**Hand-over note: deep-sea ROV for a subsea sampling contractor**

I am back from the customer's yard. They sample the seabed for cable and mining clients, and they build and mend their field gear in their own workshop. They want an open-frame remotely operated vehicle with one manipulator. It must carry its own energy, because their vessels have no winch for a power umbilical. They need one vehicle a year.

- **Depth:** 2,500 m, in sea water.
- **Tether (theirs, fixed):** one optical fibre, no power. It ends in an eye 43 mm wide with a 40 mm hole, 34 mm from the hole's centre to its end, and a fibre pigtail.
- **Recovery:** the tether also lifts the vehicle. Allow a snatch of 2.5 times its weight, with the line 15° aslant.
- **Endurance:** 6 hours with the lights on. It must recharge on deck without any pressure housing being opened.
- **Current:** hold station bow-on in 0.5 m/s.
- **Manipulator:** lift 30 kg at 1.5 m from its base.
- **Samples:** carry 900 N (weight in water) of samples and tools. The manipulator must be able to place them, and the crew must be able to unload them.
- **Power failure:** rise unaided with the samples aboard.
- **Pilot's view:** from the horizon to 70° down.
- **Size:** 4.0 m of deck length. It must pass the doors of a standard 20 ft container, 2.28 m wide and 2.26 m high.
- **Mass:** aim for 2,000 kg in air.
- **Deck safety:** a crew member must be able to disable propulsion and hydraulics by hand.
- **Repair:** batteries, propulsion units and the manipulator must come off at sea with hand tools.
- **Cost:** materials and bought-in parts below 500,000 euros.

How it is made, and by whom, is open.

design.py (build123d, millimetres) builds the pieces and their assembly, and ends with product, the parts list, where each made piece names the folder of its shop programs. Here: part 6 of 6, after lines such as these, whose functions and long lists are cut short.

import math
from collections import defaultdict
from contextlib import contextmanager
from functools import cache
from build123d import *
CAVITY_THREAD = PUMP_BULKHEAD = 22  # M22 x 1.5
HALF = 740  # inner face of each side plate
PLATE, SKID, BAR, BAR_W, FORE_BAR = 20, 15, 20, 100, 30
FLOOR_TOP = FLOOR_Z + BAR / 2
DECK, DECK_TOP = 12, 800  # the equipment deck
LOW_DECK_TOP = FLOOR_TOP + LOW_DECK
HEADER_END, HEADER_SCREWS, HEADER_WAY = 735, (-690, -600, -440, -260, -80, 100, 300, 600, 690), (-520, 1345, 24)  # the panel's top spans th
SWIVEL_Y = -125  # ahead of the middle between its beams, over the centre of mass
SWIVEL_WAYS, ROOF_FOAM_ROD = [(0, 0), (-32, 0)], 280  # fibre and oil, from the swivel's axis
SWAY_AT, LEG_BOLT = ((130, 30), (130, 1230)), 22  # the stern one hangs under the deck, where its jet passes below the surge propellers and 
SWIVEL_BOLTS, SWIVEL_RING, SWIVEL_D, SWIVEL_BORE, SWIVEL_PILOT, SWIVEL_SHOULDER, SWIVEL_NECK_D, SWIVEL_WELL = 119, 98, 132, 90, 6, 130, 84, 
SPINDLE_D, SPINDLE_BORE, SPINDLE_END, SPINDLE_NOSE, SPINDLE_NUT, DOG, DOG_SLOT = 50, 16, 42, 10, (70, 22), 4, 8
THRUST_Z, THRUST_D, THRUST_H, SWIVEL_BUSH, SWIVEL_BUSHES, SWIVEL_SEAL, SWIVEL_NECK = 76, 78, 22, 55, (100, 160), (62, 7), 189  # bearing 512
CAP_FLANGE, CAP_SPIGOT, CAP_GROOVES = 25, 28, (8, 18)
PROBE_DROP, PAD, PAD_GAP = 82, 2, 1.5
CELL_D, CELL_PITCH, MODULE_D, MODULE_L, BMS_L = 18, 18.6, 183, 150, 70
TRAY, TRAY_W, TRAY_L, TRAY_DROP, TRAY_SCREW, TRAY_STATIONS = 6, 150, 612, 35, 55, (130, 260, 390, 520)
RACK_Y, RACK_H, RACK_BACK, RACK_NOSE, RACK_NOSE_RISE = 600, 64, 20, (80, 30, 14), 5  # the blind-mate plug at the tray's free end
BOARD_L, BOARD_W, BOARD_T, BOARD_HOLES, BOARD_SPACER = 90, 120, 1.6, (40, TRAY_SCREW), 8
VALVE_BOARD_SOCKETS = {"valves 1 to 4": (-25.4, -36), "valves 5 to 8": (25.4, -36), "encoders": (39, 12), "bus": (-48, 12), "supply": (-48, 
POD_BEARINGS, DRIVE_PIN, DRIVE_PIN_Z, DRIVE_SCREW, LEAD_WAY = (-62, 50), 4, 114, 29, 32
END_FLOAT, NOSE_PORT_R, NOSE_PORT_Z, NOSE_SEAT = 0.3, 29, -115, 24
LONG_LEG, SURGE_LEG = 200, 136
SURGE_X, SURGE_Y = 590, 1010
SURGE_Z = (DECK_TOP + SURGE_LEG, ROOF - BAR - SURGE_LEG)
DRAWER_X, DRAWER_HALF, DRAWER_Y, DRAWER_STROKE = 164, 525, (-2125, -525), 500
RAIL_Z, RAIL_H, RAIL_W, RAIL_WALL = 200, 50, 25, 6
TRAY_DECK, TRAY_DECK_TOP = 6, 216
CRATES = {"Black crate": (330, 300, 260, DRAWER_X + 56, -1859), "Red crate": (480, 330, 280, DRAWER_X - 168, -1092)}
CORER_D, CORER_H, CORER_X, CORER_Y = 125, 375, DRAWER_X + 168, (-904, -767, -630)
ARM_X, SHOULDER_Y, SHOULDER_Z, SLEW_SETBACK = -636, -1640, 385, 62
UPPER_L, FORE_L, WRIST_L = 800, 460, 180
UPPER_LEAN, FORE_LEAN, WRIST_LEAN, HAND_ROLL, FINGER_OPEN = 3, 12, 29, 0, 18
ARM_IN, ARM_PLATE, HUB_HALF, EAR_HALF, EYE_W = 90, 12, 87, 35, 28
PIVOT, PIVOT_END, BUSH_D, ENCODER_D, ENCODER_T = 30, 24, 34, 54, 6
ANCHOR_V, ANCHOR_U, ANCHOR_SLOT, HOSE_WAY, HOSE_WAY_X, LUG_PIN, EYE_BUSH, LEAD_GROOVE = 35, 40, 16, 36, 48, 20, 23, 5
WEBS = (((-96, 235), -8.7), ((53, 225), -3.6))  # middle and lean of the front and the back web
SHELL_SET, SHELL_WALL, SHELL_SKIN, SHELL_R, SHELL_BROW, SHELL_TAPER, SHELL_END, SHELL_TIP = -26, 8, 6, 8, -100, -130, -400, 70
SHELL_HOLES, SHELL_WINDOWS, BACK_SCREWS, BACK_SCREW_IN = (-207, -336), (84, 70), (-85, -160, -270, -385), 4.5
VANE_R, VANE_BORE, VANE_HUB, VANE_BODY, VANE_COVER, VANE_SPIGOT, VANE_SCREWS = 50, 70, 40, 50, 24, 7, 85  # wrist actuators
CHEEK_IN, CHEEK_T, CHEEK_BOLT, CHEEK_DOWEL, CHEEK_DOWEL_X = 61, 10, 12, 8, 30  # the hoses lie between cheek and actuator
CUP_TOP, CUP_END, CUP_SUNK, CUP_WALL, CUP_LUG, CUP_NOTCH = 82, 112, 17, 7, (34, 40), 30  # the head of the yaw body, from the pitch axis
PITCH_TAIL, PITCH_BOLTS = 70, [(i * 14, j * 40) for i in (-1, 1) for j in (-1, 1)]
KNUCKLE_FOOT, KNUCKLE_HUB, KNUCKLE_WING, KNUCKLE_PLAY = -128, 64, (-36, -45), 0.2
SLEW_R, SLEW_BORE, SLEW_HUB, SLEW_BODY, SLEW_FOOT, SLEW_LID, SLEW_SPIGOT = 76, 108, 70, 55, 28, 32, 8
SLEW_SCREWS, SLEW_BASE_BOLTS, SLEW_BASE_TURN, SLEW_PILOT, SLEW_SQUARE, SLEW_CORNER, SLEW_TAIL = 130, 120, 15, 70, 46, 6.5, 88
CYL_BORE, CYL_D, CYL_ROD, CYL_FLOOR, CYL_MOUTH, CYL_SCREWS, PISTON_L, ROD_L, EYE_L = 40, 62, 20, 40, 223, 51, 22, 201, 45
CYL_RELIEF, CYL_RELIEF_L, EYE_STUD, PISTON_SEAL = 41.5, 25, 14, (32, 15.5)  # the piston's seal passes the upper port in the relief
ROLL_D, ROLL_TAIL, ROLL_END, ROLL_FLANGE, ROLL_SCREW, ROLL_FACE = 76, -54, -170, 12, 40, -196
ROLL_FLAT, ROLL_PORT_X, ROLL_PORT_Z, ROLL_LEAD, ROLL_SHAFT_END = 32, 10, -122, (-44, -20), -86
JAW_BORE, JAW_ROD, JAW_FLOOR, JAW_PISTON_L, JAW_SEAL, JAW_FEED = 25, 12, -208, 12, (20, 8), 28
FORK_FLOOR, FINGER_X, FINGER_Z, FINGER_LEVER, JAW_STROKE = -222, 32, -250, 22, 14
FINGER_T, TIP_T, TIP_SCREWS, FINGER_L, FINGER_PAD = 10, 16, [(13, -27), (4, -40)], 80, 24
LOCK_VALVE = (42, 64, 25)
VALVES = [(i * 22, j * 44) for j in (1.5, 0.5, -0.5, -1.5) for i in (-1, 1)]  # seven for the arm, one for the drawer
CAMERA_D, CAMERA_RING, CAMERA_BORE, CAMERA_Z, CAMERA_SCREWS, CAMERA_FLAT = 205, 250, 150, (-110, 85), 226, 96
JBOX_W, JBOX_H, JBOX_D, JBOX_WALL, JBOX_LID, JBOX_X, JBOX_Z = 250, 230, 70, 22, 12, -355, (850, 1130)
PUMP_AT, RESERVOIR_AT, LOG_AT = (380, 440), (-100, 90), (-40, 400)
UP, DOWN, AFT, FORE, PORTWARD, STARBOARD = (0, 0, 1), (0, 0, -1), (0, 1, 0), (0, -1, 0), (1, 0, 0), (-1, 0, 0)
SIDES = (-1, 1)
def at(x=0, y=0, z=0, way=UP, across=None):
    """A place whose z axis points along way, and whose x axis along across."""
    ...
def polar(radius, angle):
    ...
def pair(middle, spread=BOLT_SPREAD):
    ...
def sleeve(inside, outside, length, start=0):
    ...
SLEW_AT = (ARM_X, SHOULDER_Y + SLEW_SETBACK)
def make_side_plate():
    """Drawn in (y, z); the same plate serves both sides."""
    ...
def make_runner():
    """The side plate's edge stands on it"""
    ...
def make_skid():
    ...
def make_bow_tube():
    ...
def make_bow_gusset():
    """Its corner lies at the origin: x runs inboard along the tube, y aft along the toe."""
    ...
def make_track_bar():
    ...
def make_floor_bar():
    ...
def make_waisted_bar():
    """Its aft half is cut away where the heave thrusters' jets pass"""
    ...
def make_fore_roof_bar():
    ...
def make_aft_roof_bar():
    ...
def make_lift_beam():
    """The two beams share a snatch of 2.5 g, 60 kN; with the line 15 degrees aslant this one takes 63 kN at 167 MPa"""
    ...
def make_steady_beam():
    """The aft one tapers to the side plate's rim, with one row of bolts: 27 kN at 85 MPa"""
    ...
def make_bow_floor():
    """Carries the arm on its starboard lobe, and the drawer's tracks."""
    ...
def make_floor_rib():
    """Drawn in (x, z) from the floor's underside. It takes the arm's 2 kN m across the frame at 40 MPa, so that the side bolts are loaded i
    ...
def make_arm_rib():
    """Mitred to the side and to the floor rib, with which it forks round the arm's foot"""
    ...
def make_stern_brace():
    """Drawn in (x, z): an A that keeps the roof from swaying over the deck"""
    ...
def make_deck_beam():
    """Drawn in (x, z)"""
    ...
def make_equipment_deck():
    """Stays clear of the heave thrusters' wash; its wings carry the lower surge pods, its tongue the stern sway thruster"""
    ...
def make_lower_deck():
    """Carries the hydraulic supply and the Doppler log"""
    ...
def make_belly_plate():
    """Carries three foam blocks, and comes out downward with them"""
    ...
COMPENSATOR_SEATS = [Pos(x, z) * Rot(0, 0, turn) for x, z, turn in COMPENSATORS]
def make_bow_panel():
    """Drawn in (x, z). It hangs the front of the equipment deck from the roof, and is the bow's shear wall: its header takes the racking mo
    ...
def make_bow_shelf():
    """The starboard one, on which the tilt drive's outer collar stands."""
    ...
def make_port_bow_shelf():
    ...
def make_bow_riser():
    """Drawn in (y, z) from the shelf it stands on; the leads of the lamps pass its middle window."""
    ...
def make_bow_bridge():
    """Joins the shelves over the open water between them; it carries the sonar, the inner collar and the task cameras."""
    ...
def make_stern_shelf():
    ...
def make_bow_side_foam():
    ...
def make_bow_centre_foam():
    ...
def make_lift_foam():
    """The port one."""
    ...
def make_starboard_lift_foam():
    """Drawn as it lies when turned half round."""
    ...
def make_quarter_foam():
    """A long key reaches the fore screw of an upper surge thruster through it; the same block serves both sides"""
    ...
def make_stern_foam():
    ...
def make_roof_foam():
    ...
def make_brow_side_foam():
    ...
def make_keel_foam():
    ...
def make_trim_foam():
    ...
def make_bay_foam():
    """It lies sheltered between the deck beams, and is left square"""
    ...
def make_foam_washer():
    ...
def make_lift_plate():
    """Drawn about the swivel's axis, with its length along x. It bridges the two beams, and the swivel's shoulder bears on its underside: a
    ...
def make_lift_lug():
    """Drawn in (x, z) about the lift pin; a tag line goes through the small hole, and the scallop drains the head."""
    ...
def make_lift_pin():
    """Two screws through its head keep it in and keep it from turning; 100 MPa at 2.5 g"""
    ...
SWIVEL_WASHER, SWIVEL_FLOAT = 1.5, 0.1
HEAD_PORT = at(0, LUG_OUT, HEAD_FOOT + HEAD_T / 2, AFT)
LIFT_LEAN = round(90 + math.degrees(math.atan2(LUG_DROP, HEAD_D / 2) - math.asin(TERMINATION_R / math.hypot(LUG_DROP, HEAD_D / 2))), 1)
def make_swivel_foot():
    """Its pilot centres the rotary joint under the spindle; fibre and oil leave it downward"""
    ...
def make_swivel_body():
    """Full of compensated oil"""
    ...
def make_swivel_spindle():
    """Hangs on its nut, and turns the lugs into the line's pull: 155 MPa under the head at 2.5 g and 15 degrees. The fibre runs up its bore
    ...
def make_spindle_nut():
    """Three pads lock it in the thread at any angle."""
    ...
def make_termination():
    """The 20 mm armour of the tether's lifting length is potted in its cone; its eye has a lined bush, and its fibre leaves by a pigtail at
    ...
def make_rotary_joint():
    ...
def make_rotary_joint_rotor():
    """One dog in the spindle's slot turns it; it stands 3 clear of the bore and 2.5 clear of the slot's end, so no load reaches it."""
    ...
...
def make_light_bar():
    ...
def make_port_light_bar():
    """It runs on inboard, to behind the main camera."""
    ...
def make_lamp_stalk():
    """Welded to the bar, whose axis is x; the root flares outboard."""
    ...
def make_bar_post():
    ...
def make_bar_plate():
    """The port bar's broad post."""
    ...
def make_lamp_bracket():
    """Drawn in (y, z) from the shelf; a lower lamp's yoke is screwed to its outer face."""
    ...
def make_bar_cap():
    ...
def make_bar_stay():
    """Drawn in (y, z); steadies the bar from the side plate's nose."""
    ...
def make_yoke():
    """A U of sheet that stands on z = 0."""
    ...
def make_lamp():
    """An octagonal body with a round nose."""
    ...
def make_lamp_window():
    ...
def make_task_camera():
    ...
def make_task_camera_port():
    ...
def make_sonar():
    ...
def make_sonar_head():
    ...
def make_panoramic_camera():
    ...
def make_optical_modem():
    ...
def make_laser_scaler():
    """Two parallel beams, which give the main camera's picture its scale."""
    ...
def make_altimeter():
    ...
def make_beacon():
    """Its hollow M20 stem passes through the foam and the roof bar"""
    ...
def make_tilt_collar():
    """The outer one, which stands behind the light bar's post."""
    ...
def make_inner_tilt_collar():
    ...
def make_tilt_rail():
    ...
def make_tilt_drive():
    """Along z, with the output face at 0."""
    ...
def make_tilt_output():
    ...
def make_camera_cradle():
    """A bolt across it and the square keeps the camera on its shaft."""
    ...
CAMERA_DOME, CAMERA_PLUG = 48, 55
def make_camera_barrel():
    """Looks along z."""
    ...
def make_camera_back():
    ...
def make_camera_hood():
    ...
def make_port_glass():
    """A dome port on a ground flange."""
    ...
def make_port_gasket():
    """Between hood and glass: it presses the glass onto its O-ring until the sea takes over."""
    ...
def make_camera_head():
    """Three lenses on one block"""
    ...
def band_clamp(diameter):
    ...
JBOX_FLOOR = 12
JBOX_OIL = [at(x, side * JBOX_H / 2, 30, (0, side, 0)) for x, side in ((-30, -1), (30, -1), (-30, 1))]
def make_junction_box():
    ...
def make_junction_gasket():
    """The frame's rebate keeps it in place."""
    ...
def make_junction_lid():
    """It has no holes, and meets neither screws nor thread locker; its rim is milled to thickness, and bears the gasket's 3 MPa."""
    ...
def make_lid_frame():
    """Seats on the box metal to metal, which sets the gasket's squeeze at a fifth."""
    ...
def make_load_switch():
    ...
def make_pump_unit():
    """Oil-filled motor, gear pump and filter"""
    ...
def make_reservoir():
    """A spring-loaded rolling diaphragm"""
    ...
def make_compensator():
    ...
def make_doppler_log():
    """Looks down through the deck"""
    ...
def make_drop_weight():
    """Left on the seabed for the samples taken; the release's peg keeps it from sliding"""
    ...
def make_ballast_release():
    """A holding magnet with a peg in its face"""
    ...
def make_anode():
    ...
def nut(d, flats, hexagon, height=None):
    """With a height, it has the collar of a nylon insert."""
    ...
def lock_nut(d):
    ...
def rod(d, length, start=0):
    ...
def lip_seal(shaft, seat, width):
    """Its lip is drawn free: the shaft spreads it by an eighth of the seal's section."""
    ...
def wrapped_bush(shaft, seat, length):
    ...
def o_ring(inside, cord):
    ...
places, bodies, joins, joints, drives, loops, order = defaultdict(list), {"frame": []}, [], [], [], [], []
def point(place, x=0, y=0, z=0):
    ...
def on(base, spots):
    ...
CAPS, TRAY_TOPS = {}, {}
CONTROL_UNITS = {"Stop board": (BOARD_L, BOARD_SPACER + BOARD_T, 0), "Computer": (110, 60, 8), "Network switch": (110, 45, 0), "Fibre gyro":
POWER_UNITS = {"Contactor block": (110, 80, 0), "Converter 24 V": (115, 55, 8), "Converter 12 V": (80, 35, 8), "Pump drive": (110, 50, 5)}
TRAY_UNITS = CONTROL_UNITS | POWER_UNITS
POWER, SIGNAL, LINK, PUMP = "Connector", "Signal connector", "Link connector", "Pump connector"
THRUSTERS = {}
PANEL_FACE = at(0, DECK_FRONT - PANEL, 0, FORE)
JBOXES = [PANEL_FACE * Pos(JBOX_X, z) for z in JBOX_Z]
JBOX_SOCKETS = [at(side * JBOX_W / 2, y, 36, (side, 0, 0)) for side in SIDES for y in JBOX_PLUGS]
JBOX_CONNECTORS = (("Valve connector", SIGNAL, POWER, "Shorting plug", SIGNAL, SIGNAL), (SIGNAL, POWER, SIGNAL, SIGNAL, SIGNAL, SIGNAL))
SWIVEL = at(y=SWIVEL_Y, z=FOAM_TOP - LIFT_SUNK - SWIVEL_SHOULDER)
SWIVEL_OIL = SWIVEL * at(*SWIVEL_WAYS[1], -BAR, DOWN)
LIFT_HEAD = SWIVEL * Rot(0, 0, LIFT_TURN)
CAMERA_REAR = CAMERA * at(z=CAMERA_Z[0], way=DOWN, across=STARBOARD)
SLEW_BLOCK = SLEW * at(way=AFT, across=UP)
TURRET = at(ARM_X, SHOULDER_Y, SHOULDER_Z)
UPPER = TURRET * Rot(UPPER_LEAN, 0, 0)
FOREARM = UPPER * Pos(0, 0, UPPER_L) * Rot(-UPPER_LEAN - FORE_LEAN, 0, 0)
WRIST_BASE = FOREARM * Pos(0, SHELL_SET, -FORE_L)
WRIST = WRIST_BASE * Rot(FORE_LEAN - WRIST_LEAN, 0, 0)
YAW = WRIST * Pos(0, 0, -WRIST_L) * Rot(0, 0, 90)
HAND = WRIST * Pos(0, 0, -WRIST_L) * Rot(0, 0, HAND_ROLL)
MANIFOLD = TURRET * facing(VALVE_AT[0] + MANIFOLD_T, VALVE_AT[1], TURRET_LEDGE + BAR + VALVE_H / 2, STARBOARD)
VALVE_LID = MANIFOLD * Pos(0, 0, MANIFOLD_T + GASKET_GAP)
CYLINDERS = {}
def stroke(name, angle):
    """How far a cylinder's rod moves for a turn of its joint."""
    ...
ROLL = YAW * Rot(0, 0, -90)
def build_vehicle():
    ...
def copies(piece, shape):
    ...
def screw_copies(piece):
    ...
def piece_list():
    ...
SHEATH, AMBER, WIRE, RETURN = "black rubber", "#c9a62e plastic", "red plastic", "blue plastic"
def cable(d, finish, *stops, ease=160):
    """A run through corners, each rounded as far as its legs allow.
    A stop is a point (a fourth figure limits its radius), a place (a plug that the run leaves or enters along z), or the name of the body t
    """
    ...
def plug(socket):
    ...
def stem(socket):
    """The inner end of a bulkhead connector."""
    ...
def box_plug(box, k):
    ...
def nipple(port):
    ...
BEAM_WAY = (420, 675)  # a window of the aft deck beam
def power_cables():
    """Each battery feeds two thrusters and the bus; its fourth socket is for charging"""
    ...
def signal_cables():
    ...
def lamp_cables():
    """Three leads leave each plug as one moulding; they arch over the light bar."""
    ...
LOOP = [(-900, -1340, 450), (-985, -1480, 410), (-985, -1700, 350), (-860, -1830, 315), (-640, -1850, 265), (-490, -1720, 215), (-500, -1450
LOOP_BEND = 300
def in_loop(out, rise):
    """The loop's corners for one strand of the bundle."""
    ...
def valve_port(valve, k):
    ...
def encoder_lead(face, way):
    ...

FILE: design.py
def base_hoses():
    """Oil from the pump and back, the slew's and the drawer's hoses, and the valve cable: all take the loop."""
    behind = lambda rise, aft=0: [point(TURRET, -40, 350 + aft, 170 + rise), point(TURRET, -170, 370 + aft, 110 + rise)]
    floor = lambda k: [(-570 - 12 * k, -1250, 190), (-570 - 12 * k, -450, 195)]
    head = at(PUMP_AT[0] + 175, PUMP_AT[1], LOW_DECK_TOP + 145)
    tank = [at(RESERVOIR_AT[0] + side * 190, RESERVOIR_AT[1], LOW_DECK_TOP + 125, (side, 0, 0)) for side in SIDES]
    runs = [cable(12, SHEATH, tank[1], (200, 200, 290), (head.position.X, 280, 260), head * at(0, -50, -50, FORE))]
    for k, gallery in enumerate(GALLERIES):
        start = nipple(MANIFOLD * gallery)
        far = [(-560, -60, 200), (-420, RESERVOIR_AT[1], 290), tank[0]] if k % 2 else [(-620, 170, 450), (200, 200, 450), (head.position.X, PUMP_AT[1], 450), head]
        runs.append(cable(10, SHEATH, "turret", start, point(start, z=60), *behind(60 + 11 * k, 11 * k), *in_loop(11 * (k % 2) - 5, 11 * (k // 2) - 5), *floor(k), *far))
    for k, spread in enumerate(pair(0, SLEW_PORT)):
        aft = lambda valve: [valve_port(valve, k), point(TURRET, 37, 340 + 8 * k, valve_port(valve, k).position.Z - SHOULDER_Z), point(TURRET, -190, 350 + 8 * k, 40 + 5 * valve)]
        runs.append(cable(6, SHEATH, "turret", *aft(4), *in_loop(7 * k - 4, -14), (-530, -1380 - 8 * k, 210), (ARM_X + spread, -1380 - 8 * k, 210), nipple(SLEW_BLOCK * Pos(0, -spread, SLEW_TAIL))))
        ram = at(DRAWER_X, RAM_NOSE + 30 + 550 * k, RAIL_Z + 20)
        runs.append(cable(6, SHEATH, "turret", *aft(6), *in_loop(-14, 7 * k - 4), floor(-1 - k)[0], (-558 + 12 * k, -660, 195),
                          (-540, -590 - 8 * k, 150), (215 + 10 * k, -590 - 8 * k, 150), (215 + 10 * k, -480, 150), (215 + 10 * k, -480, 290), point(ram, z=70), ram))
    runs.append(cable(12, SHEATH, "turret", plug(VALVE_LID * VALVE_SOCKETS[0]), point(TURRET, -128, 390, 22), point(TURRET, -230, 390, 50), *in_loop(18, 0), (-640, -1200, 215), (-640, -800, 260), (-640, -800, 700),
                      (-620, -600, 796), box_plug(0, 0)))
    runs.append(cable(5, "#f2600c plastic", box_plug(0, 4), (-150, -760, 850), (-560, -800, 720), (-545, -800, 560), (-620, -810, 480), (-620, -830, 110), (ARM_X + 23, SLEW_AT[1], 105),
                      at(ARM_X + 23, SLEW_AT[1], FLOOR_TOP + 0.5, DOWN)))
    return runs


def oil_lines():
    """One compensator keeps boxes, valve cover and swivel full, the other the eight pods in a row"""
    taps = [PANEL_FACE * seat * at(180, 0, 90, PORTWARD) for seat in COMPENSATOR_SEATS]
    box = lambda k, n: nipple(JBOXES[k] * JBOX_OIL[n])
    pod = lambda name, k: nipple(THRUSTERS[name] * NOSE_PORTS[k])
    (inner, outer), (low, high), (way_x, way_z) = pair(SURGE_X, NOSE_PORT_R), SURGE_Z, BEAM_WAY
    sway_y, sway_z = SWAY_AT[1][1], DECK_TOP - DECK - LONG_LEG
    over_heave = lambda side, y: (side * (HALF - LONG_LEG), y, 1650)
    ways = [[taps[0], (40, -640, 580), (40, -600, 690), (JBOX_X + 30, -580, 690), box(0, 1)],
            [box(0, 2).position, box(1, 0).position],
            [box(1, 2), (JBOX_X - 30, -580, HEADER_WAY[1]), (HEADER_WAY[0], -580, HEADER_WAY[1], 19), (-520, -252, 1345), (-520, -252, 1260), (-520, -205, 1168), (-300, -205, 1168), (SWIVEL_WAYS[1][0], SWIVEL_Y, 1168, 19), nipple(SWIVEL_OIL)],
            ["turret", nipple(VALVE_LID * COVER_OIL), point(TURRET, -92, 400, 22), point(TURRET, -230, 405, 38), *in_loop(16, -10), (-652, -1200, 210), (-652, -800, 250),
             (-652, -800, 690), (JBOX_X - 30, -580, 690), box(0, 0)],
            [taps[1], (-20, -640, 1270), (380, -560, 1200), (380, 1, 1100), (380, 1, 1000), pod("midships sway", 0)],
            [pod("midships sway", 1), (400, 59, 1000), (412, 128, 1200), (412, 128, 1650), over_heave(1, NOSE_PORT_R), pod("port heave", 1)],
            [pod("port heave", 0), over_heave(1, -NOSE_PORT_R), (700, 130, 1650), (700, 130, high), (outer, 600, high), pod("upper port surge", 0)],
            [pod("upper port surge", 1), (inner, 800, high), (inner, 640, 1200), (inner, 640, low), pod("lower port surge", 0)],
            [pod("lower port surge", 1), (outer, 640, low), (way_x + 40, 700, way_z + 20), (way_x + 15, 1050, way_z + 10), (450, sway_y + NOSE_PORT_R, sway_z), pod("stern sway", 0)],
            [pod("stern sway", 1), (380, sway_y - NOSE_PORT_R, sway_z), (360, 1010, way_z), (-way_x, 1010, way_z), (-way_x, 680, way_z), (-inner, 680, low), pod("lower starboard surge", 1)],
            [pod("lower starboard surge", 0), (-outer, 560, low), (-outer, 560, high), pod("upper starboard surge", 1)],
            [pod("upper starboard surge", 0), (-inner, 480, high), (-700, 130, high), (-700, 130, 1650), over_heave(-1, NOSE_PORT_R), pod("starboard heave", 0)]]
    return [cable(6, SHEATH, *way, ease=60) for way in ways]


LANE, SHOULDER_LOOP = 6.5, (430, 285)  # between hoses; how far aft and how high the shoulder's slack stands over the turret


def into_arm(x, out):
    """Through the back web's window and up through the anchor block; out is the layer in the bundle."""
    (v, u), _ = WEBS[1]
    return [point(TURRET, x, 130, SHOULDER_LOOP[1] + out - 10), "upper arm", point(UPPER, x, v + 25, u + HOSE_WAY_X + out - 5), (*point(UPPER, x, out - 5, u + HOSE_WAY_X + out - 5), 40), point(UPPER, x, out - 5, UPPER_L / 2 + 100)]


def over_elbow(x, out):
    """Round the knuckle's hub, sunk between the forearm's walls, and down under the elbow cover."""
    r, wrap = KNUCKLE_HUB / 2 + 7 + out, (70, 180 - UPPER_LEAN - FORE_LEAN - 70)
    behind, before = (r * math.tan(math.radians(angle) / 2) for angle in wrap)
    return [point(UPPER, x, out, UPPER_L - 190), point(UPPER, x, r, UPPER_L - 90), (*point(UPPER, x, r, UPPER_L + behind), r), "forearm",
            (*point(FOREARM, x, -r, before), r), point(FOREARM, x, -r, -30), point(FOREARM, x, -r - 13, KNUCKLE_FOOT - 10)]


def over_pitch(side, y, slant):
    """A bow of slack in the forearm, then between the pitch actuator and its cheek, y from the shaft, to the head of the yaw body."""
    x = side * (VANE_OUT + CHEEK_IN) / 2
    return [point(FOREARM, side * 20, SHELL_SET + y / 2, SHELL_HOLES[0] - 25), point(FOREARM, x, SHELL_SET + y, SHELL_HOLES[1]), point(WRIST_BASE, x, y, 20), "wrist", point(WRIST, x, y, -15), point(WRIST, x, slant, -CUP_TOP + 15)]


def over_yaw(x, side):
    """Through a corner of that head, and between the yaw actuator and its cheek, x from the shaft."""
    y = side * (VANE_OUT + CHEEK_IN) / 2
    return [point(WRIST, x + math.copysign(17, x), y, -CUP_END), point(WRIST, x, y, 25 - WRIST_L), "roll unit", point(ROLL, x, y, -15)]


def arm_hoses():
    """From the lock valves by a loop behind the valve pack into the upper arm, and on inside forearm and wrist

    The loop has the length for the shoulder's whole range, the elbow is drawn where it needs most, and the bow in the forearm feeds pitch and yaw.
    """
    aft, top = SHOULDER_LOOP

    def from_pack(valve, k, column, x, above=0):
        port, lane, out = valve_port(valve, k), HOSE_WAY_X + LANE * (column - 1), LANE * k + above
        y, z = port.position.Y - SHOULDER_Y, port.position.Z - SHOULDER_Z
        return ["turret", port, point(TURRET, lane, y, z), point(TURRET, lane, aft + out, z + 30), point(TURRET, lane, aft + out, top + out), *into_arm(x, LANE * k)]

    runs = []
    for k in range(2):
        out, inner, middle, outer = LANE * k, *(HOSE_WAY_X + LANE * n for n in (-1, 0, 1))
        lift, reach = (nipple(CYLINDERS[name] * at(PORT_SEAT, 0, CYL_PORTS[k], PORTWARD)) for name in ("shoulder", "elbow"))
        swing = CYLINDERS["shoulder"]  # they come to the barrel near its anchor, where it hardly moves
        runs.append(cable(6, SHEATH, *from_pack(1, 1 - k, 3, outer + LANE)[:-2], point(UPPER, 72, 10, 275), "shoulder barrel", point(swing, 78, 55 * k - 50, CYL_PORTS[k] - 50 * k), point(lift, z=35), lift))
        runs.append(cable(6, SHEATH, *from_pack(3, k, 2, outer), "elbow barrel", *([point(reach, 25, -70, 30)] if k else [point(reach, -30, 110, 30), point(reach, 25, 90, 30)]), point(reach, z=32), reach))
        pitch = nipple(WRIST_BASE * Pos(0, pair(0, VANE_PORT)[k], PITCH_TAIL))
        runs.append(cable(6, SHEATH, *from_pack(5, 1 - k, 4, -inner, 2 * LANE), *over_elbow(-58, LANE - out), point(pitch, z=90), pitch))
        yaw = YAW * Pos(0, pair(0, VANE_PORT)[1 - k], YAW_TAIL) * BANJO_OUT
        band = 47 + 10 * k
        runs.append(cable(6, SHEATH, *from_pack(7, k, 5, -middle, 2 * LANE), *over_elbow(-58 - LANE, out), *over_pitch(-1, 22 + out, band)[:-1], point(WRIST, -55, band, YAW_TAIL + 7 - WRIST_L),
                          point(yaw, z=band - BANJO_OUT.position.X), yaw))
        for n, (valve, side) in enumerate(((0, -1), (2, 1))):
            banjo, beside = ROLL * ROLL_PORTS[2 * n + k], 22 + out
            runs.append(cable(6, SHEATH, *from_pack(valve, k, n, (inner, middle)[n]), *over_elbow(62 + LANE * n, out), *over_pitch(1, side * beside, side * (45 + out)), *over_yaw(beside, side),
                              point(ROLL, ROLL_PORTS[k].position.X, side * 55, -52), banjo * BANJO_OUT))
    socket = plug(VALVE_LID * VALVE_SOCKETS[1])
    from_cover = lambda x, out: ["turret", socket, point(TURRET, -128, aft - 30, 122), point(TURRET, x / 2 - 60, aft - 30, top + out), *into_arm(x, out)]
    runs.append(cable(3, AMBER, "turret", socket, point(TURRET, -128, 345, 122), point(TURRET, 84.5, 345, -35), point(TURRET, 84.5, 110, 0), TURRET * encoder_lead(HUB_HALF, AFT)))
    lead = lambda k: [*from_cover(HOSE_WAY_X + 3.5 * (k - 1), 12), *over_elbow(75, 3.5 * k)]
    runs.append(cable(3, AMBER, *lead(0)[:-6], point(UPPER, 74, 60, UPPER_L - 110), "forearm", (*point(FOREARM, 82, 70, 0), 20), FOREARM * encoder_lead(HUB_HALF, AFT)))
    runs.append(cable(3, AMBER, *lead(1), point(FOREARM, 46.5, SHELL_SET, SHELL_HOLES[1]), point(WRIST_BASE, VANE_OUT - 2.5, 0, 70), WRIST_BASE * encoder_lead(VANE_OUT, UP)))
    runs.append(cable(3, AMBER, *lead(2), *over_pitch(1, 34, 58), point(WRIST, 40, 60, -CUP_END - 8), (*point(YAW, VANE_OUT - 2.5, 0, 64), 12), YAW * encoder_lead(VANE_OUT, UP)))
    runs.append(cable(10, AMBER, *from_cover(-HOSE_WAY_X - 8.5, 3), *over_elbow(-73, 3), *over_pitch(-1, -42, -52), *over_yaw(-30, -1), point(ROLL, ROLL_LEAD[0], -54, -55),
                      point(ROLL, *ROLL_LEAD, -105), point(ROLL, *ROLL_LEAD, ROLL_END)))
    return runs


HEAVY_LEADS = {"Contactor block": 10, "Converter 24 V": 10, "Pump drive": 12}  # single cores of 10 mm2, 16 mm2 for the pump; the bus between the units is 2 x 25 mm2


def inner_leads():
    """What runs inside the thrusters, housings and boxes"""
    runs = []
    for place in THRUSTERS.values():
        runs.append(cable(7, SHEATH, stem(place * at(z=-128, way=DOWN)), point(place, z=-84)))
        for (x, side), colour in zip([(x, side) for side in SIDES for x in pair(0, 1.5)], (WIRE, "yellow plastic", RETURN, SHEATH)):  # three phases and the Hall lead
            runs.append(cable(2.5, colour, point(place, x, side * 23, -80), point(place, x, side * LEAD_WAY, -80), point(place, x, side * LEAD_WAY, -48)))
    for name, (rear, front) in CAPS.items():
        if "battery" in name:
            runs += [cable(6, SHEATH, point(socket, z=-12), point(socket, z=-CAP_FLANGE - CAP_SPIGOT - (20 if k in (1, 2) else BMS_L - 6))) for k, socket in enumerate(on(front, CAP_SOCKETS))]
            runs.append(cable(12, SHEATH, point(front, z=6 - CAP_SPIGOT - BMS_L), point(front, z=-CAP_SPIGOT - BMS_L - 3 * MODULE_L)))
    feeds = {"control housing": (("Computer", "Network switch", "Fibre gyro", "Stop board"), ("Stop board", "Network switch", "Network switch", "Computer")),
             "power housing": (("Contactor block", "Contactor block", "Contactor block", "Converter 12 V"), ("Converter 24 V", "Converter 24 V", "Pump drive", "Contactor block"))}
    for name, ends in feeds.items():
        for front, (cap, units) in enumerate(zip(CAPS[name], ends)):
            for socket, unit in zip(CAP_SOCKETS, units):
                lane = point(cap, 0.6 * socket.position.X, 68, -75)
                top = TRAY_TOPS[unit]
                d = 5 if name == "control housing" else HEAVY_LEADS.get(unit, 7)
                start = [point(cap * socket, z=-12), point(cap * socket, z=-75)]
                if front:  # through the cap to the rack plug, and on from the rack socket
                    runs.append(cable(d, SHEATH, start[0], point(cap * socket, z=-CAP_FLANGE - CAP_SPIGOT)))
                    start = [point(cap, 0.6 * socket.position.X, RACK_H - TRAY_DROP, -75)]
                runs.append(cable(d, SHEATH, *start, lane, (top.position.X, *lane[1:]), (top.position.X, lane[1], top.position.Z)))
        if name == "power housing":  # the link's coil, CAN and 24 V cores
            link, top = CAPS[name][0] * CAP_SOCKETS[3], TRAY_TOPS["Contactor block"]
            runs.append(cable(5, SHEATH, point(link, z=-12), point(link, z=-85), point(top, -40, -45, 25), point(top, -40, -15, 25), point(top, -40, -15)))
        probe = [point(CAPS[name][0], *spot) for spot in ((0, -PROBE_DROP, -36), (0, -PROBE_DROP, -50), (50, -68, -55), (79, -46, -58), (80, -28, -60), (66, 20, -80))]
        runs.append(cable(2, RETURN, *probe, TRAY_TOPS["Stop board"].position if name == "control housing" else point(CAPS[name][0] * CAP_SOCKETS[3], z=-CAP_FLANGE - CAP_SPIGOT)))
    for units, d in ((list(CONTROL_UNITS), 5), (list(POWER_UNITS), 14)):
        for tops in zip(units, units[1:]):
            ends = [TRAY_TOPS[unit] * Pos(5, 0, 0) for unit in tops]
            runs.append(cable(d, SHEATH, ends[0].position, *[(end.position.X, end.position.Y, TRAY_TOPS[units[1]].position.Z + 50) for end in ends], ends[1].position))
    inside_box = lambda box, socket, x, y, top, d=3: cable(d, SHEATH, stem(box * socket), point(box, 0.62 * socket.position.X, (socket.position.Y + y) / 2, 56), point(box, x, y, 56), point(box, x, y, JBOX_FLOOR + top))
    runs += [inside_box(JBOXES[0], JBOX_SOCKETS[k], *spot, BOARD_SPACER + BOARD_T) for k, spot in zip((0, 0, 4, 1, 2, 5), VALVE_BOARD_SOCKETS.values())]
    runs.append(inside_box(JBOXES[0], JBOX_SOCKETS[0], *VALVE_BOARD_SOCKETS["encoders"], BOARD_SPACER + BOARD_T))
    runs.append(cable(3, WIRE, stem(JBOXES[0] * JBOX_SOCKETS[3]), point(JBOXES[0], 70, -70, 60), point(JBOXES[0], -70, -10, 60), stem(JBOXES[0] * JBOX_SOCKETS[1])))  # the stop loop
    runs += [inside_box(JBOXES[1], socket, math.copysign(42, socket.position.X), socket.position.Y / 2, 28, 8 if piece == POWER else 5) for socket, piece in zip(JBOX_SOCKETS, JBOX_CONNECTORS[1])]
    runs.append(cable(4, AMBER, "turret", *(stem(VALVE_LID * socket) for socket in VALVE_SOCKETS)))  # five encoders go on by the valve cable
    for x, y in VALVES:
        for spread, colour in zip((-4, 0, 4), (RETURN, WIRE, RETURN)):  # the common plus and the two coils
            runs.append(cable(1.8, colour, "turret", stem(VALVE_LID * VALVE_SOCKETS[0]), point(VALVE_LID, x + spread, y + 4, 66), point(VALVE_LID, x + spread, y, 55)))
    runs.append(cable(2, "yellow plastic", "swivel", point(SWIVEL, z=SWIVEL_PILOT + 54), point(SWIVEL, z=HEAD_PORT.position.Z), stem(LIFT_HEAD * HEAD_PORT), ease=15))  # bend-insensitive fibre
    runs.append(cable(4, SHEATH, "camera", stem(CAMERA_REAR * Pos(0, CAMERA_PLUG, CAMERA_DOME)), point(CAMERA_REAR, 0, CAMERA_PLUG, -60), point(CAMERA_REAR, 0, 40, -60)))
    return runs


def lines():
    """The white cord that holds the loop up, its lashings, the dark line outside the port plate, the ties on the main camera, and the marker's lanyard."""
    runs = [cable(7, "white plastic", (-HALF - PLATE - 5, -250, 778), (-HALF - PLATE - 8, -430, 774), (-935, -1395, 460), ease=60)]
    for _, spot, way in cable(30, SHEATH, *LOOP[:6], ease=LOOP_BEND)["through"][1:-1]:
        hoop = at(*spot, way, tuple(Vector(way).cross(Vector(UP))))
        runs.append(cable(3, "white plastic", *[point(hoop, x, y) for x, y in ((24, 0), (24, 21), (-24, 21), (-24, -21), (24, -21), (24, -1))]))
    outside = HALF + PLATE + 4
    runs.append(cable(6, SHEATH, (outside, -450, 1385), (outside, -400, 900), (outside, -170, 445)))
    for angle, rise in ((80, 65), (65, 55), (50, 40)):
        hoop = [(CAMERA_RING / 2 + 1, 11), (CAMERA_RING / 2 + rise, 11), (CAMERA_RING / 2 + rise, 55), (CAMERA_RING / 2 - 15, 55), (CAMERA_RING / 2 - 15, 24)]
        runs.append(cable(2, "white plastic", "camera", *[point(CAMERA_REAR, *polar(r, angle), z) for r, z in hoop], ease=20))
    (_, depth, _, x, y), (_, _, height, to_x, to_y) = CRATES["Red crate"], CRATES["Black crate"]
    runs.append(cable(4, "#6f8f6a plastic", "drawer", (x + MARKER_AT[0] + 17, y - depth / 2 - 5, TRAY_DECK_TOP + MARKER_AT[1] - 47), (130, -1500, 410), (to_x - 130, to_y + 152, TRAY_DECK_TOP + height - 10)))
    return runs


def harness():
    return power_cables() + signal_cables() + lamp_cables() + base_hoses() + oil_lines() + arm_hoses() + inner_leads() + lines()


if __name__ == "__main__":
    build_vehicle()
    assembly = Compound(children=[
        *copies("Side plate", make_side_plate()),  # Side plate
        *copies("Bow floor", make_bow_floor()),  # Bow floor
        *copies("Floor rib", make_floor_rib()),  # Floor rib

        *copies("Arm rib", make_arm_rib()),  # Arm rib
        *copies("Stern brace", make_stern_brace()),  # Stern brace
        *copies("Track bar", make_track_bar()),  # Track bar
        *copies("Waisted bar", make_waisted_bar()),  # Waisted bar
        *copies("Floor bar", make_floor_bar()),  # Floor bar
        *copies("Skid", make_skid()),  # Skid
        *copies("Bow tube", make_bow_tube()),  # Bow tube
        *copies("Bow gusset", make_bow_gusset()),  # Bow gusset
        *copies("Runner", make_runner()),  # Runner
        *copies("Washer M6", sleeve(6.4, 12, 1.6)),  # Washer M6
        *copies("Washer M8", sleeve(8.4, 16, 1.6)),  # Washer M8
        *copies("Anode", make_anode()),  # Anode
        *copies("Lower deck", make_lower_deck()),  # Lower deck
        *copies("Pump unit", make_pump_unit()),  # Pump unit
        *copies("Oil reservoir", make_reservoir()),  # Oil reservoir
        *copies("Doppler log", make_doppler_log()),  # Doppler log
        *copies("Trim foam", make_trim_foam()),  # Trim foam
        *copies("Foam rod", rod(12, 390, -390)),  # Foam rod
        *copies("Foam washer", make_foam_washer()),  # Foam washer
        *copies("Ballast release", make_ballast_release()),  # Ballast release
        *copies("Drop weight", make_drop_weight()),  # Drop weight
        *copies("Drawer ram", make_drawer_ram()),  # Drawer ram
        *copies("Drawer ram rod", make_drawer_ram_rod()),  # Drawer ram rod
        *copies("Drawer track", make_drawer_track()),  # Drawer track
        *copies("Slide block", make_slide_block()),  # Slide block
        *copies("Track bracket", make_track_bracket()),  # Track bracket
        *copies("Drawer rail", make_drawer_rail()),  # Drawer rail
        *copies("Drawer bearer", make_drawer_bearer()),  # Drawer bearer
        *copies("Drawer deck", make_drawer_deck()),  # Drawer deck
        *copies("Drawer rim", make_drawer_rim()),  # Drawer rim
        *copies("Black crate", crate("Black crate")),  # Black crate
        *copies("Red crate", crate("Red crate")),  # Red crate
        *copies("Marker", make_marker()),  # Marker
        *copies("Corer foot", make_corer_foot()),  # Corer foot
        *copies("Corer tube", make_corer_tube()),  # Corer tube
        *copies("Corer collar", make_corer_collar()),  # Corer collar
        *copies("Corer band", band_clamp(CORER_D)),  # Corer band
        *copies("Drawer stop", make_drawer_stop()),  # Drawer stop
        *copies("Deck beam", make_deck_beam()),  # Deck beam
        *copies("Equipment deck", make_equipment_deck()),  # Equipment deck
        *copies("Saddle", make_saddle()),  # Saddle
        *copies("Housing tube", make_housing_tube()),  # Housing tube
        *copies("Connector cap", make_connector_cap()),  # Connector cap
        *copies("Pump cap", make_pump_cap()),  # Pump cap
        *copies("Rack plug", make_rack_plug()),  # Rack plug
        *copies("Rack socket", make_rack_socket()),  # Rack socket
        *copies("Link connector", make_bulkhead_connector()),  # Link connector
        *copies("Pump connector", make_bulkhead_connector(PUMP_BULKHEAD, 28)),  # Pump connector
        *copies("Housing O-ring", o_ring(179.5, 4)),  # Housing O-ring
        *copies("Connector", make_bulkhead_connector()),  # Connector
        *copies("Red connector", make_bulkhead_connector()),  # Red connector
        *copies("Signal connector", make_bulkhead_connector()),  # Signal connector
        *copies("Red signal connector", make_bulkhead_connector()),  # Red signal connector
        *copies("Valve connector", make_bulkhead_connector()),  # Valve connector
        *copies("Shorting plug", make_bulkhead_connector()),  # Shorting plug
        *copies("Fibre penetrator", make_bulkhead_connector()),  # Fibre penetrator
        *copies("Elbow connector", make_elbow_connector()),  # Elbow connector
        *copies("Relief valve", make_relief_valve()),  # Relief valve
        *copies("Leak probe", make_leak_probe()),  # Leak probe
        *copies("Gap pad", make_gap_pad()),  # Gap pad
        *copies("Tray foot", make_tray_foot()),  # Tray foot
        *copies("Electronics tray", make_electronics_tray()),  # Electronics tray
        *copies("Board spacer", sleeve(3.2, 6, BOARD_SPACER)),  # Board spacer
        *copies("Stop board", make_stop_board()),  # Stop board
        *copies("Computer", flanged_unit(*TRAY_UNITS["Computer"])),  # Computer
        *copies("Tray shoe", make_tray_shoe()),  # Tray shoe
        *copies("Network switch", flanged_unit(*TRAY_UNITS["Network switch"])),  # Network switch
        *copies("Fibre gyro", flanged_unit(*TRAY_UNITS["Fibre gyro"])),  # Fibre gyro
        *copies("Blind cap", make_blind_cap()),  # Blind cap
        *copies("Pack rod", rod(8, 545, -545)),  # Pack rod
        *copies("Battery manager", make_battery_manager()),  # Battery manager
        *copies("Battery module", make_battery_module()),  # Battery module
        *copies("Contactor block", flanged_unit(*TRAY_UNITS["Contactor block"])),  # Contactor block
        *copies("Converter 24 V", flanged_unit(*TRAY_UNITS["Converter 24 V"])),  # Converter 24 V
        *copies("Converter 12 V", flanged_unit(*TRAY_UNITS["Converter 12 V"])),  # Converter 12 V
        *copies("Pump drive", flanged_unit(*TRAY_UNITS["Pump drive"])),  # Pump drive
        *copies("Saddle rod", rod(12, 590, -590)),  # Saddle rod
        *copies("Bay foam", make_bay_foam()),  # Bay foam
        *copies("Bay rod", rod(12, 280, -280)),  # Bay rod
        *copies("Washer M12", sleeve(13, 24, 2.5)),  # Washer M12
        *copies("Pod", make_pod()),  # Pod
        *copies("Surge pod", make_surge_pod()),  # Surge pod
        *copies("Surge strut", make_surge_strut()),  # Surge strut
        *copies("Thruster stator", make_thruster_stator()),  # Thruster stator
        *copies("Propeller seal", lip_seal(17, 30, 7)),  # Propeller seal
        *copies("Propeller shaft", make_propeller_shaft()),  # Propeller shaft
        *copies("Thruster rotor", make_thruster_rotor()),  # Thruster rotor
        *copies("Thruster bearing inner", sleeve(17, 24.4, 12)),  # Thruster bearing inner
        *copies("Thruster bearing outer", sleeve(24.5, 40, 12)),  # Thruster bearing outer
        *copies("Bearing plate", make_bearing_plate()),  # Bearing plate
        *copies("Thruster drive", make_thruster_drive()),  # Thruster drive
        *copies("Pod nose", make_pod_nose()),  # Pod nose
        *copies("Pod O-ring", o_ring(84.7, 2)),  # Pod O-ring
        *copies("Hose fitting", make_hose_fitting()),  # Hose fitting
        *copies("Strut cap", make_strut_cap()),  # Strut cap
        *copies("Drive pin", rod(4, 30)),  # Drive pin
        *copies("Propeller", make_propeller()),  # Propeller
        *copies("Port plug", make_port_plug()),  # Port plug
        *copies("Banjo fitting", make_banjo_fitting()),  # Banjo fitting
        *copies("Banjo bolt", hollow_bolt(LOCK_VALVE[2], 5)),  # Banjo bolt
        *copies("Lock valve", make_lock_valve()),  # Lock valve
        *copies("Long strut", make_long_strut()),  # Long strut
        *copies("Duct", make_duct()),  # Duct
        *copies("Belly plate", make_belly_plate()),  # Belly plate
        *copies("Keel foam", make_keel_foam()),  # Keel foam
        *copies("Keel rod", rod(12, 670, -670)),  # Keel rod
        *copies("Bow panel", make_bow_panel()),  # Bow panel
        *copies("Junction box", make_junction_box()),  # Junction box
        *copies("Valve board", make_valve_board()),  # Valve board
        *copies("Junction gasket", make_junction_gasket()),  # Junction gasket
        *copies("Junction lid", make_junction_lid()),  # Junction lid
        *copies("Lid frame", make_lid_frame()),  # Lid frame
        *copies("Load switch", make_load_switch()),  # Load switch
        *copies("Compensator", make_compensator()),  # Compensator
        *copies("Slew body", make_slew_body()),  # Slew body
        *copies("Slew barrier", make_slew_barrier()),  # Slew barrier
        *copies("Barrier pin", rod(BARRIER_PIN, BARRIER_PIN_L)),  # Barrier pin
        *copies("Slew hub cord", hub_cord(SLEW_CHAMBER)),  # Slew hub cord
        *copies("Slew vane seal", chamber_seal(SLEW_BORE, SLEW_HUB, SLEW_CHAMBER)),  # Slew vane seal
        *copies("Slew shaft", make_slew_shaft()),  # Slew shaft
        *copies("Slew foot", make_slew_foot()),  # Slew foot
        *copies("Slew foot bush", wrapped_bush(60, 65, 20)),  # Slew foot bush
        *copies("Slew seal", lip_seal(60, SLEW_HUB, SEAL_T + HUB_SEAL_PROUD)),  # Slew seal
        *copies("Slew corner seal", corner_seal(SLEW_BORE)),  # Slew corner seal
        *copies("Slew lid", make_slew_lid()),  # Slew lid
        *copies("Slew bush", wrapped_bush(60, 65, 30)),  # Slew bush
        *copies("Encoder ring", sleeve(40, ENCODER_D - 0.1, ENCODER_T - 0.5)),  # Encoder ring
        *copies("Encoder magnet", sleeve(PIVOT, 39, ENCODER_T - 1, 0.5)),  # Encoder magnet
        *copies("Slew washer", make_slew_washer()),  # Slew washer
        *copies("Turret", make_turret()),  # Turret
        *copies("Valve manifold", make_valve_manifold()),  # Valve manifold
        *copies("Cartridge valve", make_cartridge_valve()),  # Cartridge valve
        *copies("Valve gasket", make_valve_gasket()),  # Valve gasket
        *copies("Valve cover", make_valve_cover()),  # Valve cover
        *copies("Valve bracket", make_valve_bracket()),  # Valve bracket
        *copies("Pivot bush", wrapped_bush(PIVOT, BUSH_D, BUSH_L)),  # Pivot bush
        *copies("Pivot pin", make_pivot_pin()),  # Pivot pin
        *copies("Thrust washer", make_thrust_washer()),  # Thrust washer
        *copies("Anchor block", make_anchor_block()),  # Anchor block
        *copies("Cylinder barrel", make_cylinder_barrel()),  # Cylinder barrel
        *copies("Eye bush", wrapped_bush(20, 23, 25)),  # Eye bush
        *copies("Piston rod", make_piston_rod()),  # Piston rod
        *copies("Piston seal", piston_seal(CYL_BORE, PISTON_SEAL)),  # Piston seal
        *copies("Cylinder gland", make_cylinder_gland()),  # Cylinder gland
        *copies("Rod seal", lip_seal(CYL_ROD, ROD_SEAL_D, SEAL_T)),  # Rod seal
        *copies("Gland O-ring", o_ring(38.2, 2)),  # Gland O-ring
        *copies("Rod eye", make_rod_eye()),  # Rod eye
        *copies("Anchor pin", make_anchor_pin()),  # Anchor pin
        *copies("Shoulder screw", make_shoulder_screw()),  # Shoulder screw
        *copies("Elbow knuckle", make_elbow_knuckle()),  # Elbow knuckle
        *copies("Forearm shell", make_forearm_shell()),  # Forearm shell
        *copies("Forearm back", make_forearm_back()),  # Forearm back
        *copies("Pitch body", make_pitch_body()),  # Pitch body
        *copies("Wrist barrier", make_wrist_barrier()),  # Wrist barrier
        *copies("Wrist hub cord", hub_cord(CHAMBER)),  # Wrist hub cord
        *copies("Wrist vane seal", chamber_seal(VANE_BORE, VANE_HUB, CHAMBER)),  # Wrist vane seal
        *copies("Wrist shaft", make_wrist_shaft()),  # Wrist shaft
        *copies("Wrist cover", make_wrist_cover()),  # Wrist cover
        *copies("Shaft seal", lip_seal(PIVOT, VANE_HUB, SEAL_T + HUB_SEAL_PROUD)),  # Shaft seal
        *copies("Wrist corner seal", corner_seal(VANE_BORE)),  # Wrist corner seal
        *copies("Wrist cheek", make_wrist_cheek()),  # Wrist cheek
        *copies("Yaw cheek", make_yaw_cheek()),  # Yaw cheek
        *copies("Roll cover", make_roll_cover()),  # Roll cover
        *copies("Axis cap", make_axis_cap()),  # Axis cap
        *copies("Yaw body", make_yaw_body()),  # Yaw body
        *copies("Cheek dowel", rod(CHEEK_DOWEL, 20)),  # Cheek dowel
        *copies("Roll body", make_roll_body()),  # Roll body
        *copies("Jaw bush", wrapped_bush(JAW_ROD, *JAW_BUSH)),  # Jaw bush
        *copies("Jaw rod seal", lip_seal(JAW_ROD, *JAW_SEAL_SEAT)),  # Jaw rod seal
        *copies("Jaw piston seal", piston_seal(JAW_BORE, JAW_SEAL)),  # Jaw piston seal
        *copies("Palm", make_palm()),  # Palm
        *copies("Roll actuator", make_roll_actuator()),  # Roll actuator
        *copies("Roll output", make_roll_output()),  # Roll output
        *copies("Feed O-ring", o_ring(7, 2)),  # Feed O-ring
        *copies("Jaw piston", make_jaw_piston()),  # Jaw piston
        *copies("Jaw O-ring", o_ring(36.7, 2)),  # Jaw O-ring
        *copies("Jaw crosshead", make_jaw_crosshead()),  # Jaw crosshead
        *copies("Finger plate", make_finger_plate()),  # Finger plate
        *copies("Finger tip", make_finger_tip()),  # Finger tip
        *copies("Lever pin", rod(6, 36)),  # Lever pin
        *copies("Finger pin", rod(8, 60)),  # Finger pin
        *copies("Elbow cover", make_elbow_cover()),  # Elbow cover
        *copies("Upper arm plate", make_upper_arm_plate()),  # Upper arm plate
        *copies("Upper arm web", make_upper_arm_web()),  # Upper arm web
        *copies("Fore roof bar", make_fore_roof_bar()),  # Fore roof bar
        *copies("Aft roof bar", make_aft_roof_bar()),  # Aft roof bar
        *copies("Bow shelf", make_bow_shelf()),  # Bow shelf
        *copies("Port bow shelf", make_port_bow_shelf()),  # Port bow shelf
        *copies("Bow riser", make_bow_riser()),  # Bow riser
        *copies("Bow bridge", make_bow_bridge()),  # Bow bridge
        *copies("Stern shelf", make_stern_shelf()),  # Stern shelf
        *copies("Lift beam", make_lift_beam()),  # Lift beam
        *copies("Steady beam", make_steady_beam()),  # Steady beam
        *copies("Bow side foam", make_bow_side_foam()),  # Bow side foam
        *copies("Bow centre foam", make_bow_centre_foam()),  # Bow centre foam
        *copies("Quarter foam", make_quarter_foam()),  # Quarter foam
        *copies("Stern foam", make_stern_foam()),  # Stern foam
        *copies("Roof foam", make_roof_foam()),  # Roof foam
        *copies("Brow side foam", make_brow_side_foam()),  # Brow side foam
        *copies("Brow rod", rod(12, 525, -525)),  # Brow rod
        *copies("Bridge rod", rod(12, 290, -290)),  # Bridge rod
        *copies("Lift foam", make_lift_foam()),  # Lift foam
        *copies("Starboard lift foam", make_starboard_lift_foam()),  # Starboard lift foam
        *copies("Roof rod", rod(12, 615, -615)),  # Roof rod
        *copies("Beacon", make_beacon()),  # Beacon
        *copies("Beacon nut", nut(20, 30, 18)),  # Beacon nut
        *copies("Lift plate", make_lift_plate()),  # Lift plate
        *copies("Lift rod", rod(16, 520, -520)),  # Lift rod
        *copies("Lift lug", make_lift_lug()),  # Lift lug
        *copies("Lift pin", make_lift_pin()),  # Lift pin
        *copies("Swivel foot", make_swivel_foot()),  # Swivel foot
        *copies("Spindle nut", make_spindle_nut()),  # Spindle nut
        *copies("Rotary joint", make_rotary_joint()),  # Rotary joint
        *copies("Rotary joint rotor", make_rotary_joint_rotor()),  # Rotary joint rotor
        *copies("Swivel body", make_swivel_body()),  # Swivel body
        *copies("Swivel O-ring", o_ring(98, 3)),  # Swivel O-ring
        *copies("Swivel bush", wrapped_bush(SPINDLE_D, SWIVEL_BUSH, 20)),  # Swivel bush
        *copies("Swivel seal", lip_seal(SPINDLE_D, *SWIVEL_SEAL)),  # Swivel seal
        *copies("Thrust bearing shaft washer", sleeve(SPINDLE_D, THRUST_D - 1, 7)),  # Thrust bearing shaft washer
        *copies("Thrust bearing seat", sleeve(SPINDLE_D + 2, THRUST_D, THRUST_H - 7.05, 7.05)),  # Thrust bearing seat
        *copies("Swivel spindle", make_swivel_spindle()),  # Swivel spindle
        *copies("Swivel washer", sleeve(SPINDLE_D + 2, THRUST_D, SWIVEL_WASHER)),  # Swivel washer
        *copies("Tether termination", make_termination()),  # Tether termination
        *copies("Yoke", make_yoke()),  # Yoke
        *copies("Task camera", make_task_camera()),  # Task camera
        *copies("Task camera port", make_task_camera_port()),  # Task camera port
        *copies("Panoramic camera", make_panoramic_camera()),  # Panoramic camera
        *copies("Optical modem", make_optical_modem()),  # Optical modem
        *copies("Laser scaler", make_laser_scaler()),  # Laser scaler
        *copies("Altimeter", make_altimeter()),  # Altimeter
        *copies("Sonar", make_sonar()),  # Sonar
        *copies("Sonar head", make_sonar_head()),  # Sonar head
        *copies("Lamp", make_lamp()),  # Lamp
        *copies("Lamp window", make_lamp_window()),  # Lamp window
        *copies("Bar post", make_bar_post()),  # Bar post
        *copies("Light bar", make_light_bar()),  # Light bar
        *copies("Port light bar", make_port_light_bar()),  # Port light bar
        *copies("Bar plate", make_bar_plate()),  # Bar plate
        *copies("Lamp bracket", make_lamp_bracket()),  # Lamp bracket
        *copies("Lamp stalk", make_lamp_stalk()),  # Lamp stalk
        *copies("Bar cap", make_bar_cap()),  # Bar cap
        *copies("Bar stay", make_bar_stay()),  # Bar stay
        *copies("Tilt collar", make_tilt_collar()),  # Tilt collar
        *copies("Inner tilt collar", make_inner_tilt_collar()),  # Inner tilt collar
        *copies("Tilt rail", make_tilt_rail()),  # Tilt rail
        *copies("Camera barrel", make_camera_barrel()),  # Camera barrel
        *copies("Port O-ring", o_ring(192, 3)),  # Port O-ring
        *copies("Port glass", make_port_glass()),  # Port glass
        *copies("Port gasket", make_port_gasket()),  # Port gasket
        *copies("Camera hood", make_camera_hood()),  # Camera hood
        *copies("Camera back", make_camera_back()),  # Camera back
        *copies("Camera O-ring", o_ring(143.5, 4)),  # Camera O-ring
        *copies("Camera head", make_camera_head()),  # Camera head
        *copies("Band clamp", band_clamp(CAMERA_RING)),  # Band clamp
        *copies("Camera cradle", make_camera_cradle()),  # Camera cradle
        *copies("Tilt drive", make_tilt_drive()),  # Tilt drive
        *copies("Tilt output", make_tilt_output()),  # Tilt output
        *screw_copies("Button screw M6x12"),  # Button screw M6x12
        *screw_copies("Button screw M6x25"),  # Button screw M6x25
        *screw_copies("Button screw M8x16"),  # Button screw M8x16
        *screw_copies("Button screw M8x25"),  # Button screw M8x25
        *screw_copies("Button screw M10x25"),  # Button screw M10x25
        *screw_copies("Cap screw M3x10"),  # Cap screw M3x10
        *screw_copies("Cap screw M3x12"),  # Cap screw M3x12
        *screw_copies("Cap screw M3x16"),  # Cap screw M3x16
        *screw_copies("Cap screw M4x10"),  # Cap screw M4x10
        *screw_copies("Cap screw M4x16"),  # Cap screw M4x16
        *screw_copies("Cap screw M4x20"),  # Cap screw M4x20
        *screw_copies("Cap screw M5x20"),  # Cap screw M5x20
        *screw_copies("Cap screw M5x25"),  # Cap screw M5x25
        *screw_copies("Cap screw M5x45"),  # Cap screw M5x45
        *screw_copies("Cap screw M5x70"),  # Cap screw M5x70
        *screw_copies("Cap screw M6x12"),  # Cap screw M6x12
        *screw_copies("Cap screw M6x16"),  # Cap screw M6x16
        *screw_copies("Cap screw M6x20"),  # Cap screw M6x20
        *screw_copies("Cap screw M6x25"),  # Cap screw M6x25
        *screw_copies("Cap screw M6x30"),  # Cap screw M6x30
        *screw_copies("Cap screw M6x35"),  # Cap screw M6x35
        *screw_copies("Cap screw M6x40"),  # Cap screw M6x40
        *screw_copies("Cap screw M6x75"),  # Cap screw M6x75
        *screw_copies("Cap screw M6x100"),  # Cap screw M6x100
        *screw_copies("Cap screw M8x16"),  # Cap screw M8x16
        *screw_copies("Cap screw M8x20"),  # Cap screw M8x20
        *screw_copies("Cap screw M8x25"),  # Cap screw M8x25
        *screw_copies("Cap screw M8x30"),  # Cap screw M8x30
        *screw_copies("Cap screw M8x35"),  # Cap screw M8x35
        *screw_copies("Cap screw M8x40"),  # Cap screw M8x40
        *screw_copies("Cap screw M8x50"),  # Cap screw M8x50
        *screw_copies("Cap screw M8x55"),  # Cap screw M8x55
        *screw_copies("Cap screw M10x30"),  # Cap screw M10x30
        *screw_copies("Cap screw M10x35"),  # Cap screw M10x35
        *screw_copies("Cap screw M10x50"),  # Cap screw M10x50
        *screw_copies("Cap screw M12x30"),  # Cap screw M12x30
        *screw_copies("Cap screw M12x35"),  # Cap screw M12x35
        *screw_copies("Cap screw M12x40"),  # Cap screw M12x40
        *screw_copies("Cap screw M16x40"),  # Cap screw M16x40
        *screw_copies("Countersunk screw M5x12"),  # Countersunk screw M5x12
        *screw_copies("Countersunk screw M6x20"),  # Countersunk screw M6x20
        *screw_copies("Countersunk screw M6x30"),  # Countersunk screw M6x30
        *screw_copies("Countersunk screw M8x20"),  # Countersunk screw M8x20
        *screw_copies("Countersunk screw M8x25"),  # Countersunk screw M8x25
        *screw_copies("Countersunk screw M8x55"),  # Countersunk screw M8x55
        *screw_copies("Countersunk screw M10x40"),  # Countersunk screw M10x40
        *copies("Nut M5", lock_nut(5)),  # Nut M5
        *copies("Nut M6", lock_nut(6)),  # Nut M6
        *copies("Nut M8", lock_nut(8)),  # Nut M8
        *copies("Nut M12", lock_nut(12)),  # Nut M12
        *copies("Nut M16", lock_nut(16)),  # Nut M16
    ])
    lift = lambda shoulder, elbow: {"shoulder stroke": stroke("shoulder", shoulder), "elbow stroke": stroke("elbow", elbow)}
    spin = lambda turns: {name: 360 * turns for name in THRUSTERS}
    product = {
        "name": "Hybrid deep-sea ROV",
        "yearly": 1,
        "pieces": piece_list(),
        "bodies": bodies,
        "joins": joins,
        "joints": joints,
        "loops": loops,
        "drives": drives,
        "stops": [{"joint": "drawer", "at": 0, "between": ["Drawer ram rod-1", "Drawer ram-1"]},
                  {"joint": "drawer", "at": DRAWER_STROKE, "between": ["Drawer stop-1", "Slide block-3"]},
                  *({"joint": "lift pin", "at": side * LIFT_LEAN, "between": ["Tether termination-1", "Swivel spindle-1"]} for side in SIDES),
                  {"joint": "jaw", "at": JAW_STROKE / 2, "between": ["Jaw piston-1", "Palm-1"]}],
        "tools": [{"on": "Palm-1", "at": point(HAND, z=FINGER_Z - FINGER_L + FINGER_PAD / 2), "payload_kg": 30}],
        "balances": True,
        "carries": [{"on": ["Drawer deck-1"], "newtons": 900}],
        # Supply rails
        #   48 V bus: four batteries of 51.8 V, each behind its contactor and a 50 A fuse, which guards the 60 A contacts and the 14 mm cable (2 x 10 mm2, CAN and stop line) to the contactor block.
        #       Four share 96 A at most; as packs cut out, the computer holds each of the rest under 45 A by slowing the pump and dimming the lamps
        #   48 V thrusters: two switched outputs of each battery with 25 A fuses, a 10 mm cable (2 x 2.5 mm2 and CAN, 19 A) to the 25 A drive in each pod, which reads the motor's Hall sensors
        #   48 V pump: contactor block, pump drive 100 A, the 100 A pump connector and an 18 mm cable (3 x 16 mm2, three Hall lines with their supply and ground; 62 A) to the pump unit
        #   24 V, 40 A, from the 24 V converter, each branch behind its fuse in the contactor block: a 14 mm cable (2 x 6 mm2, 27 A, in water) to the load switch in the upper junction box,
        #       which switches and fuses each lamp, the sonar, the altimeter and the camera tilt with its encoder; a 10 mm cable (3.5 A) to the valve board in the lower box;
        #       the 12 mm link to the control housing feeds stop board, modem, beacon, Doppler log and the three ballast releases
        #   12 V, 12 A, from the 12 V converter by the same link: computer, network switch, gyro and main camera; task and panoramic cameras and the laser scaler by the upper junction box
        #   The link's 16 contacts: 2 x 24 V, 3 x 12 V, 4 x 0 V, coil supply, thruster coil, pump coil, 2 for the power housing's leak probe, CAN-H and CAN-L
        #   5 V, 0.3 A, from a step-down converter on the valve board: the arm's encoders. The slew's comes by the orange lead; the other five (3 mm leads, the roll's by the amber conduit)
        #       meet at the valve cover and go on by the valve cable
        # Outputs and inputs
        #   valve board: eight valves of 0.4 A, two coils each (slew, shoulder, elbow, pitch, yaw, roll, jaw, drawer) by the 12 mm valve cable (24 ways: 16 coils, plus, 5 V, ground, 5 encoders);
        #       a lock valve on each pair of lines holds its joint when the pump stops, so the arm has no brakes
        #   stop board: its watchdog, the pilot's stop button (over the fibre), a leak probe in each dry housing and the deck's shorting plug (on the lower box, looped into the cable
        #       to the control housing) each drop the pump's contactor, the batteries' thruster outputs and the load switch's enable; telemetry stays on
        #   ballast releases: the computer fires each on its own; on a dead bus or at the end of the dive timer their backup cells drop all three weights
        #   tether: one fibre by the termination's pigtail, the penetrator in the swivel's head, the rotary joint and the control housing's penetrator to the network switch. There are no fans: a shoe under each unit leads its heat into the housing's wall
        # Cables and hoses are tied to the frame every 300 mm, and those that share a port meet in a tee; ties, tees and the oil are not drawn
        "cables": harness(),
        "order": order,
        "show": [{"move": {**spin(2), "drawer": 450, **lift(25, 70), "camera tilt": 20, "lift pin": 20, "swivel": 25}, "seconds": 1.2},
                 {"move": {**spin(4), "slew": -15, **lift(62, 100), "wrist pitch": -40, "wrist yaw": 20, "jaw": 7}, "seconds": 1},
                 {"move": {**spin(5), "jaw": -5}, "seconds": 0.4},
                 {"move": {**spin(6), **lift(28, 105), "wrist pitch": -60, "wrist yaw": 0, "wrist roll": 90}, "seconds": 0.9},
                 {"move": {**spin(7), "slew": 52, **lift(27, 96), "wrist pitch": -86, "camera tilt": 0}, "seconds": 0.9},
                 {"move": {**spin(8), "jaw": 7}, "seconds": 0.4},
                 {"move": {**spin(9), "slew": 0, **lift(10, 50), "wrist pitch": -20, "wrist roll": 0, "jaw": 0}, "seconds": 0.9},
                 {"move": {**spin(10), **lift(0, 0), "wrist pitch": 0, "drawer": 0, "lift pin": 0, "swivel": 0}, "seconds": 0.8}],
        # Each drop weight frees 30 kg in water: without the three it comes up unpowered with up to 99 kg of samples, 19 degrees bow down at 92 kg, and the heave thrusters add 640 N
        "spec": {"grams": 2000000, "size": [3560, None, None], "volts": 48,
                 "loads": [{"on": "Palm-1", "newtons": 300, "way": list(DOWN)}] + [{"in": vessel, "bar": 207} for vessel in ("Cylinder barrel-1", "Cylinder barrel-2", "Slew body-1", "Pitch body-1", "Yaw body-1", "Palm-1", "Valve manifold-1")]},
    }
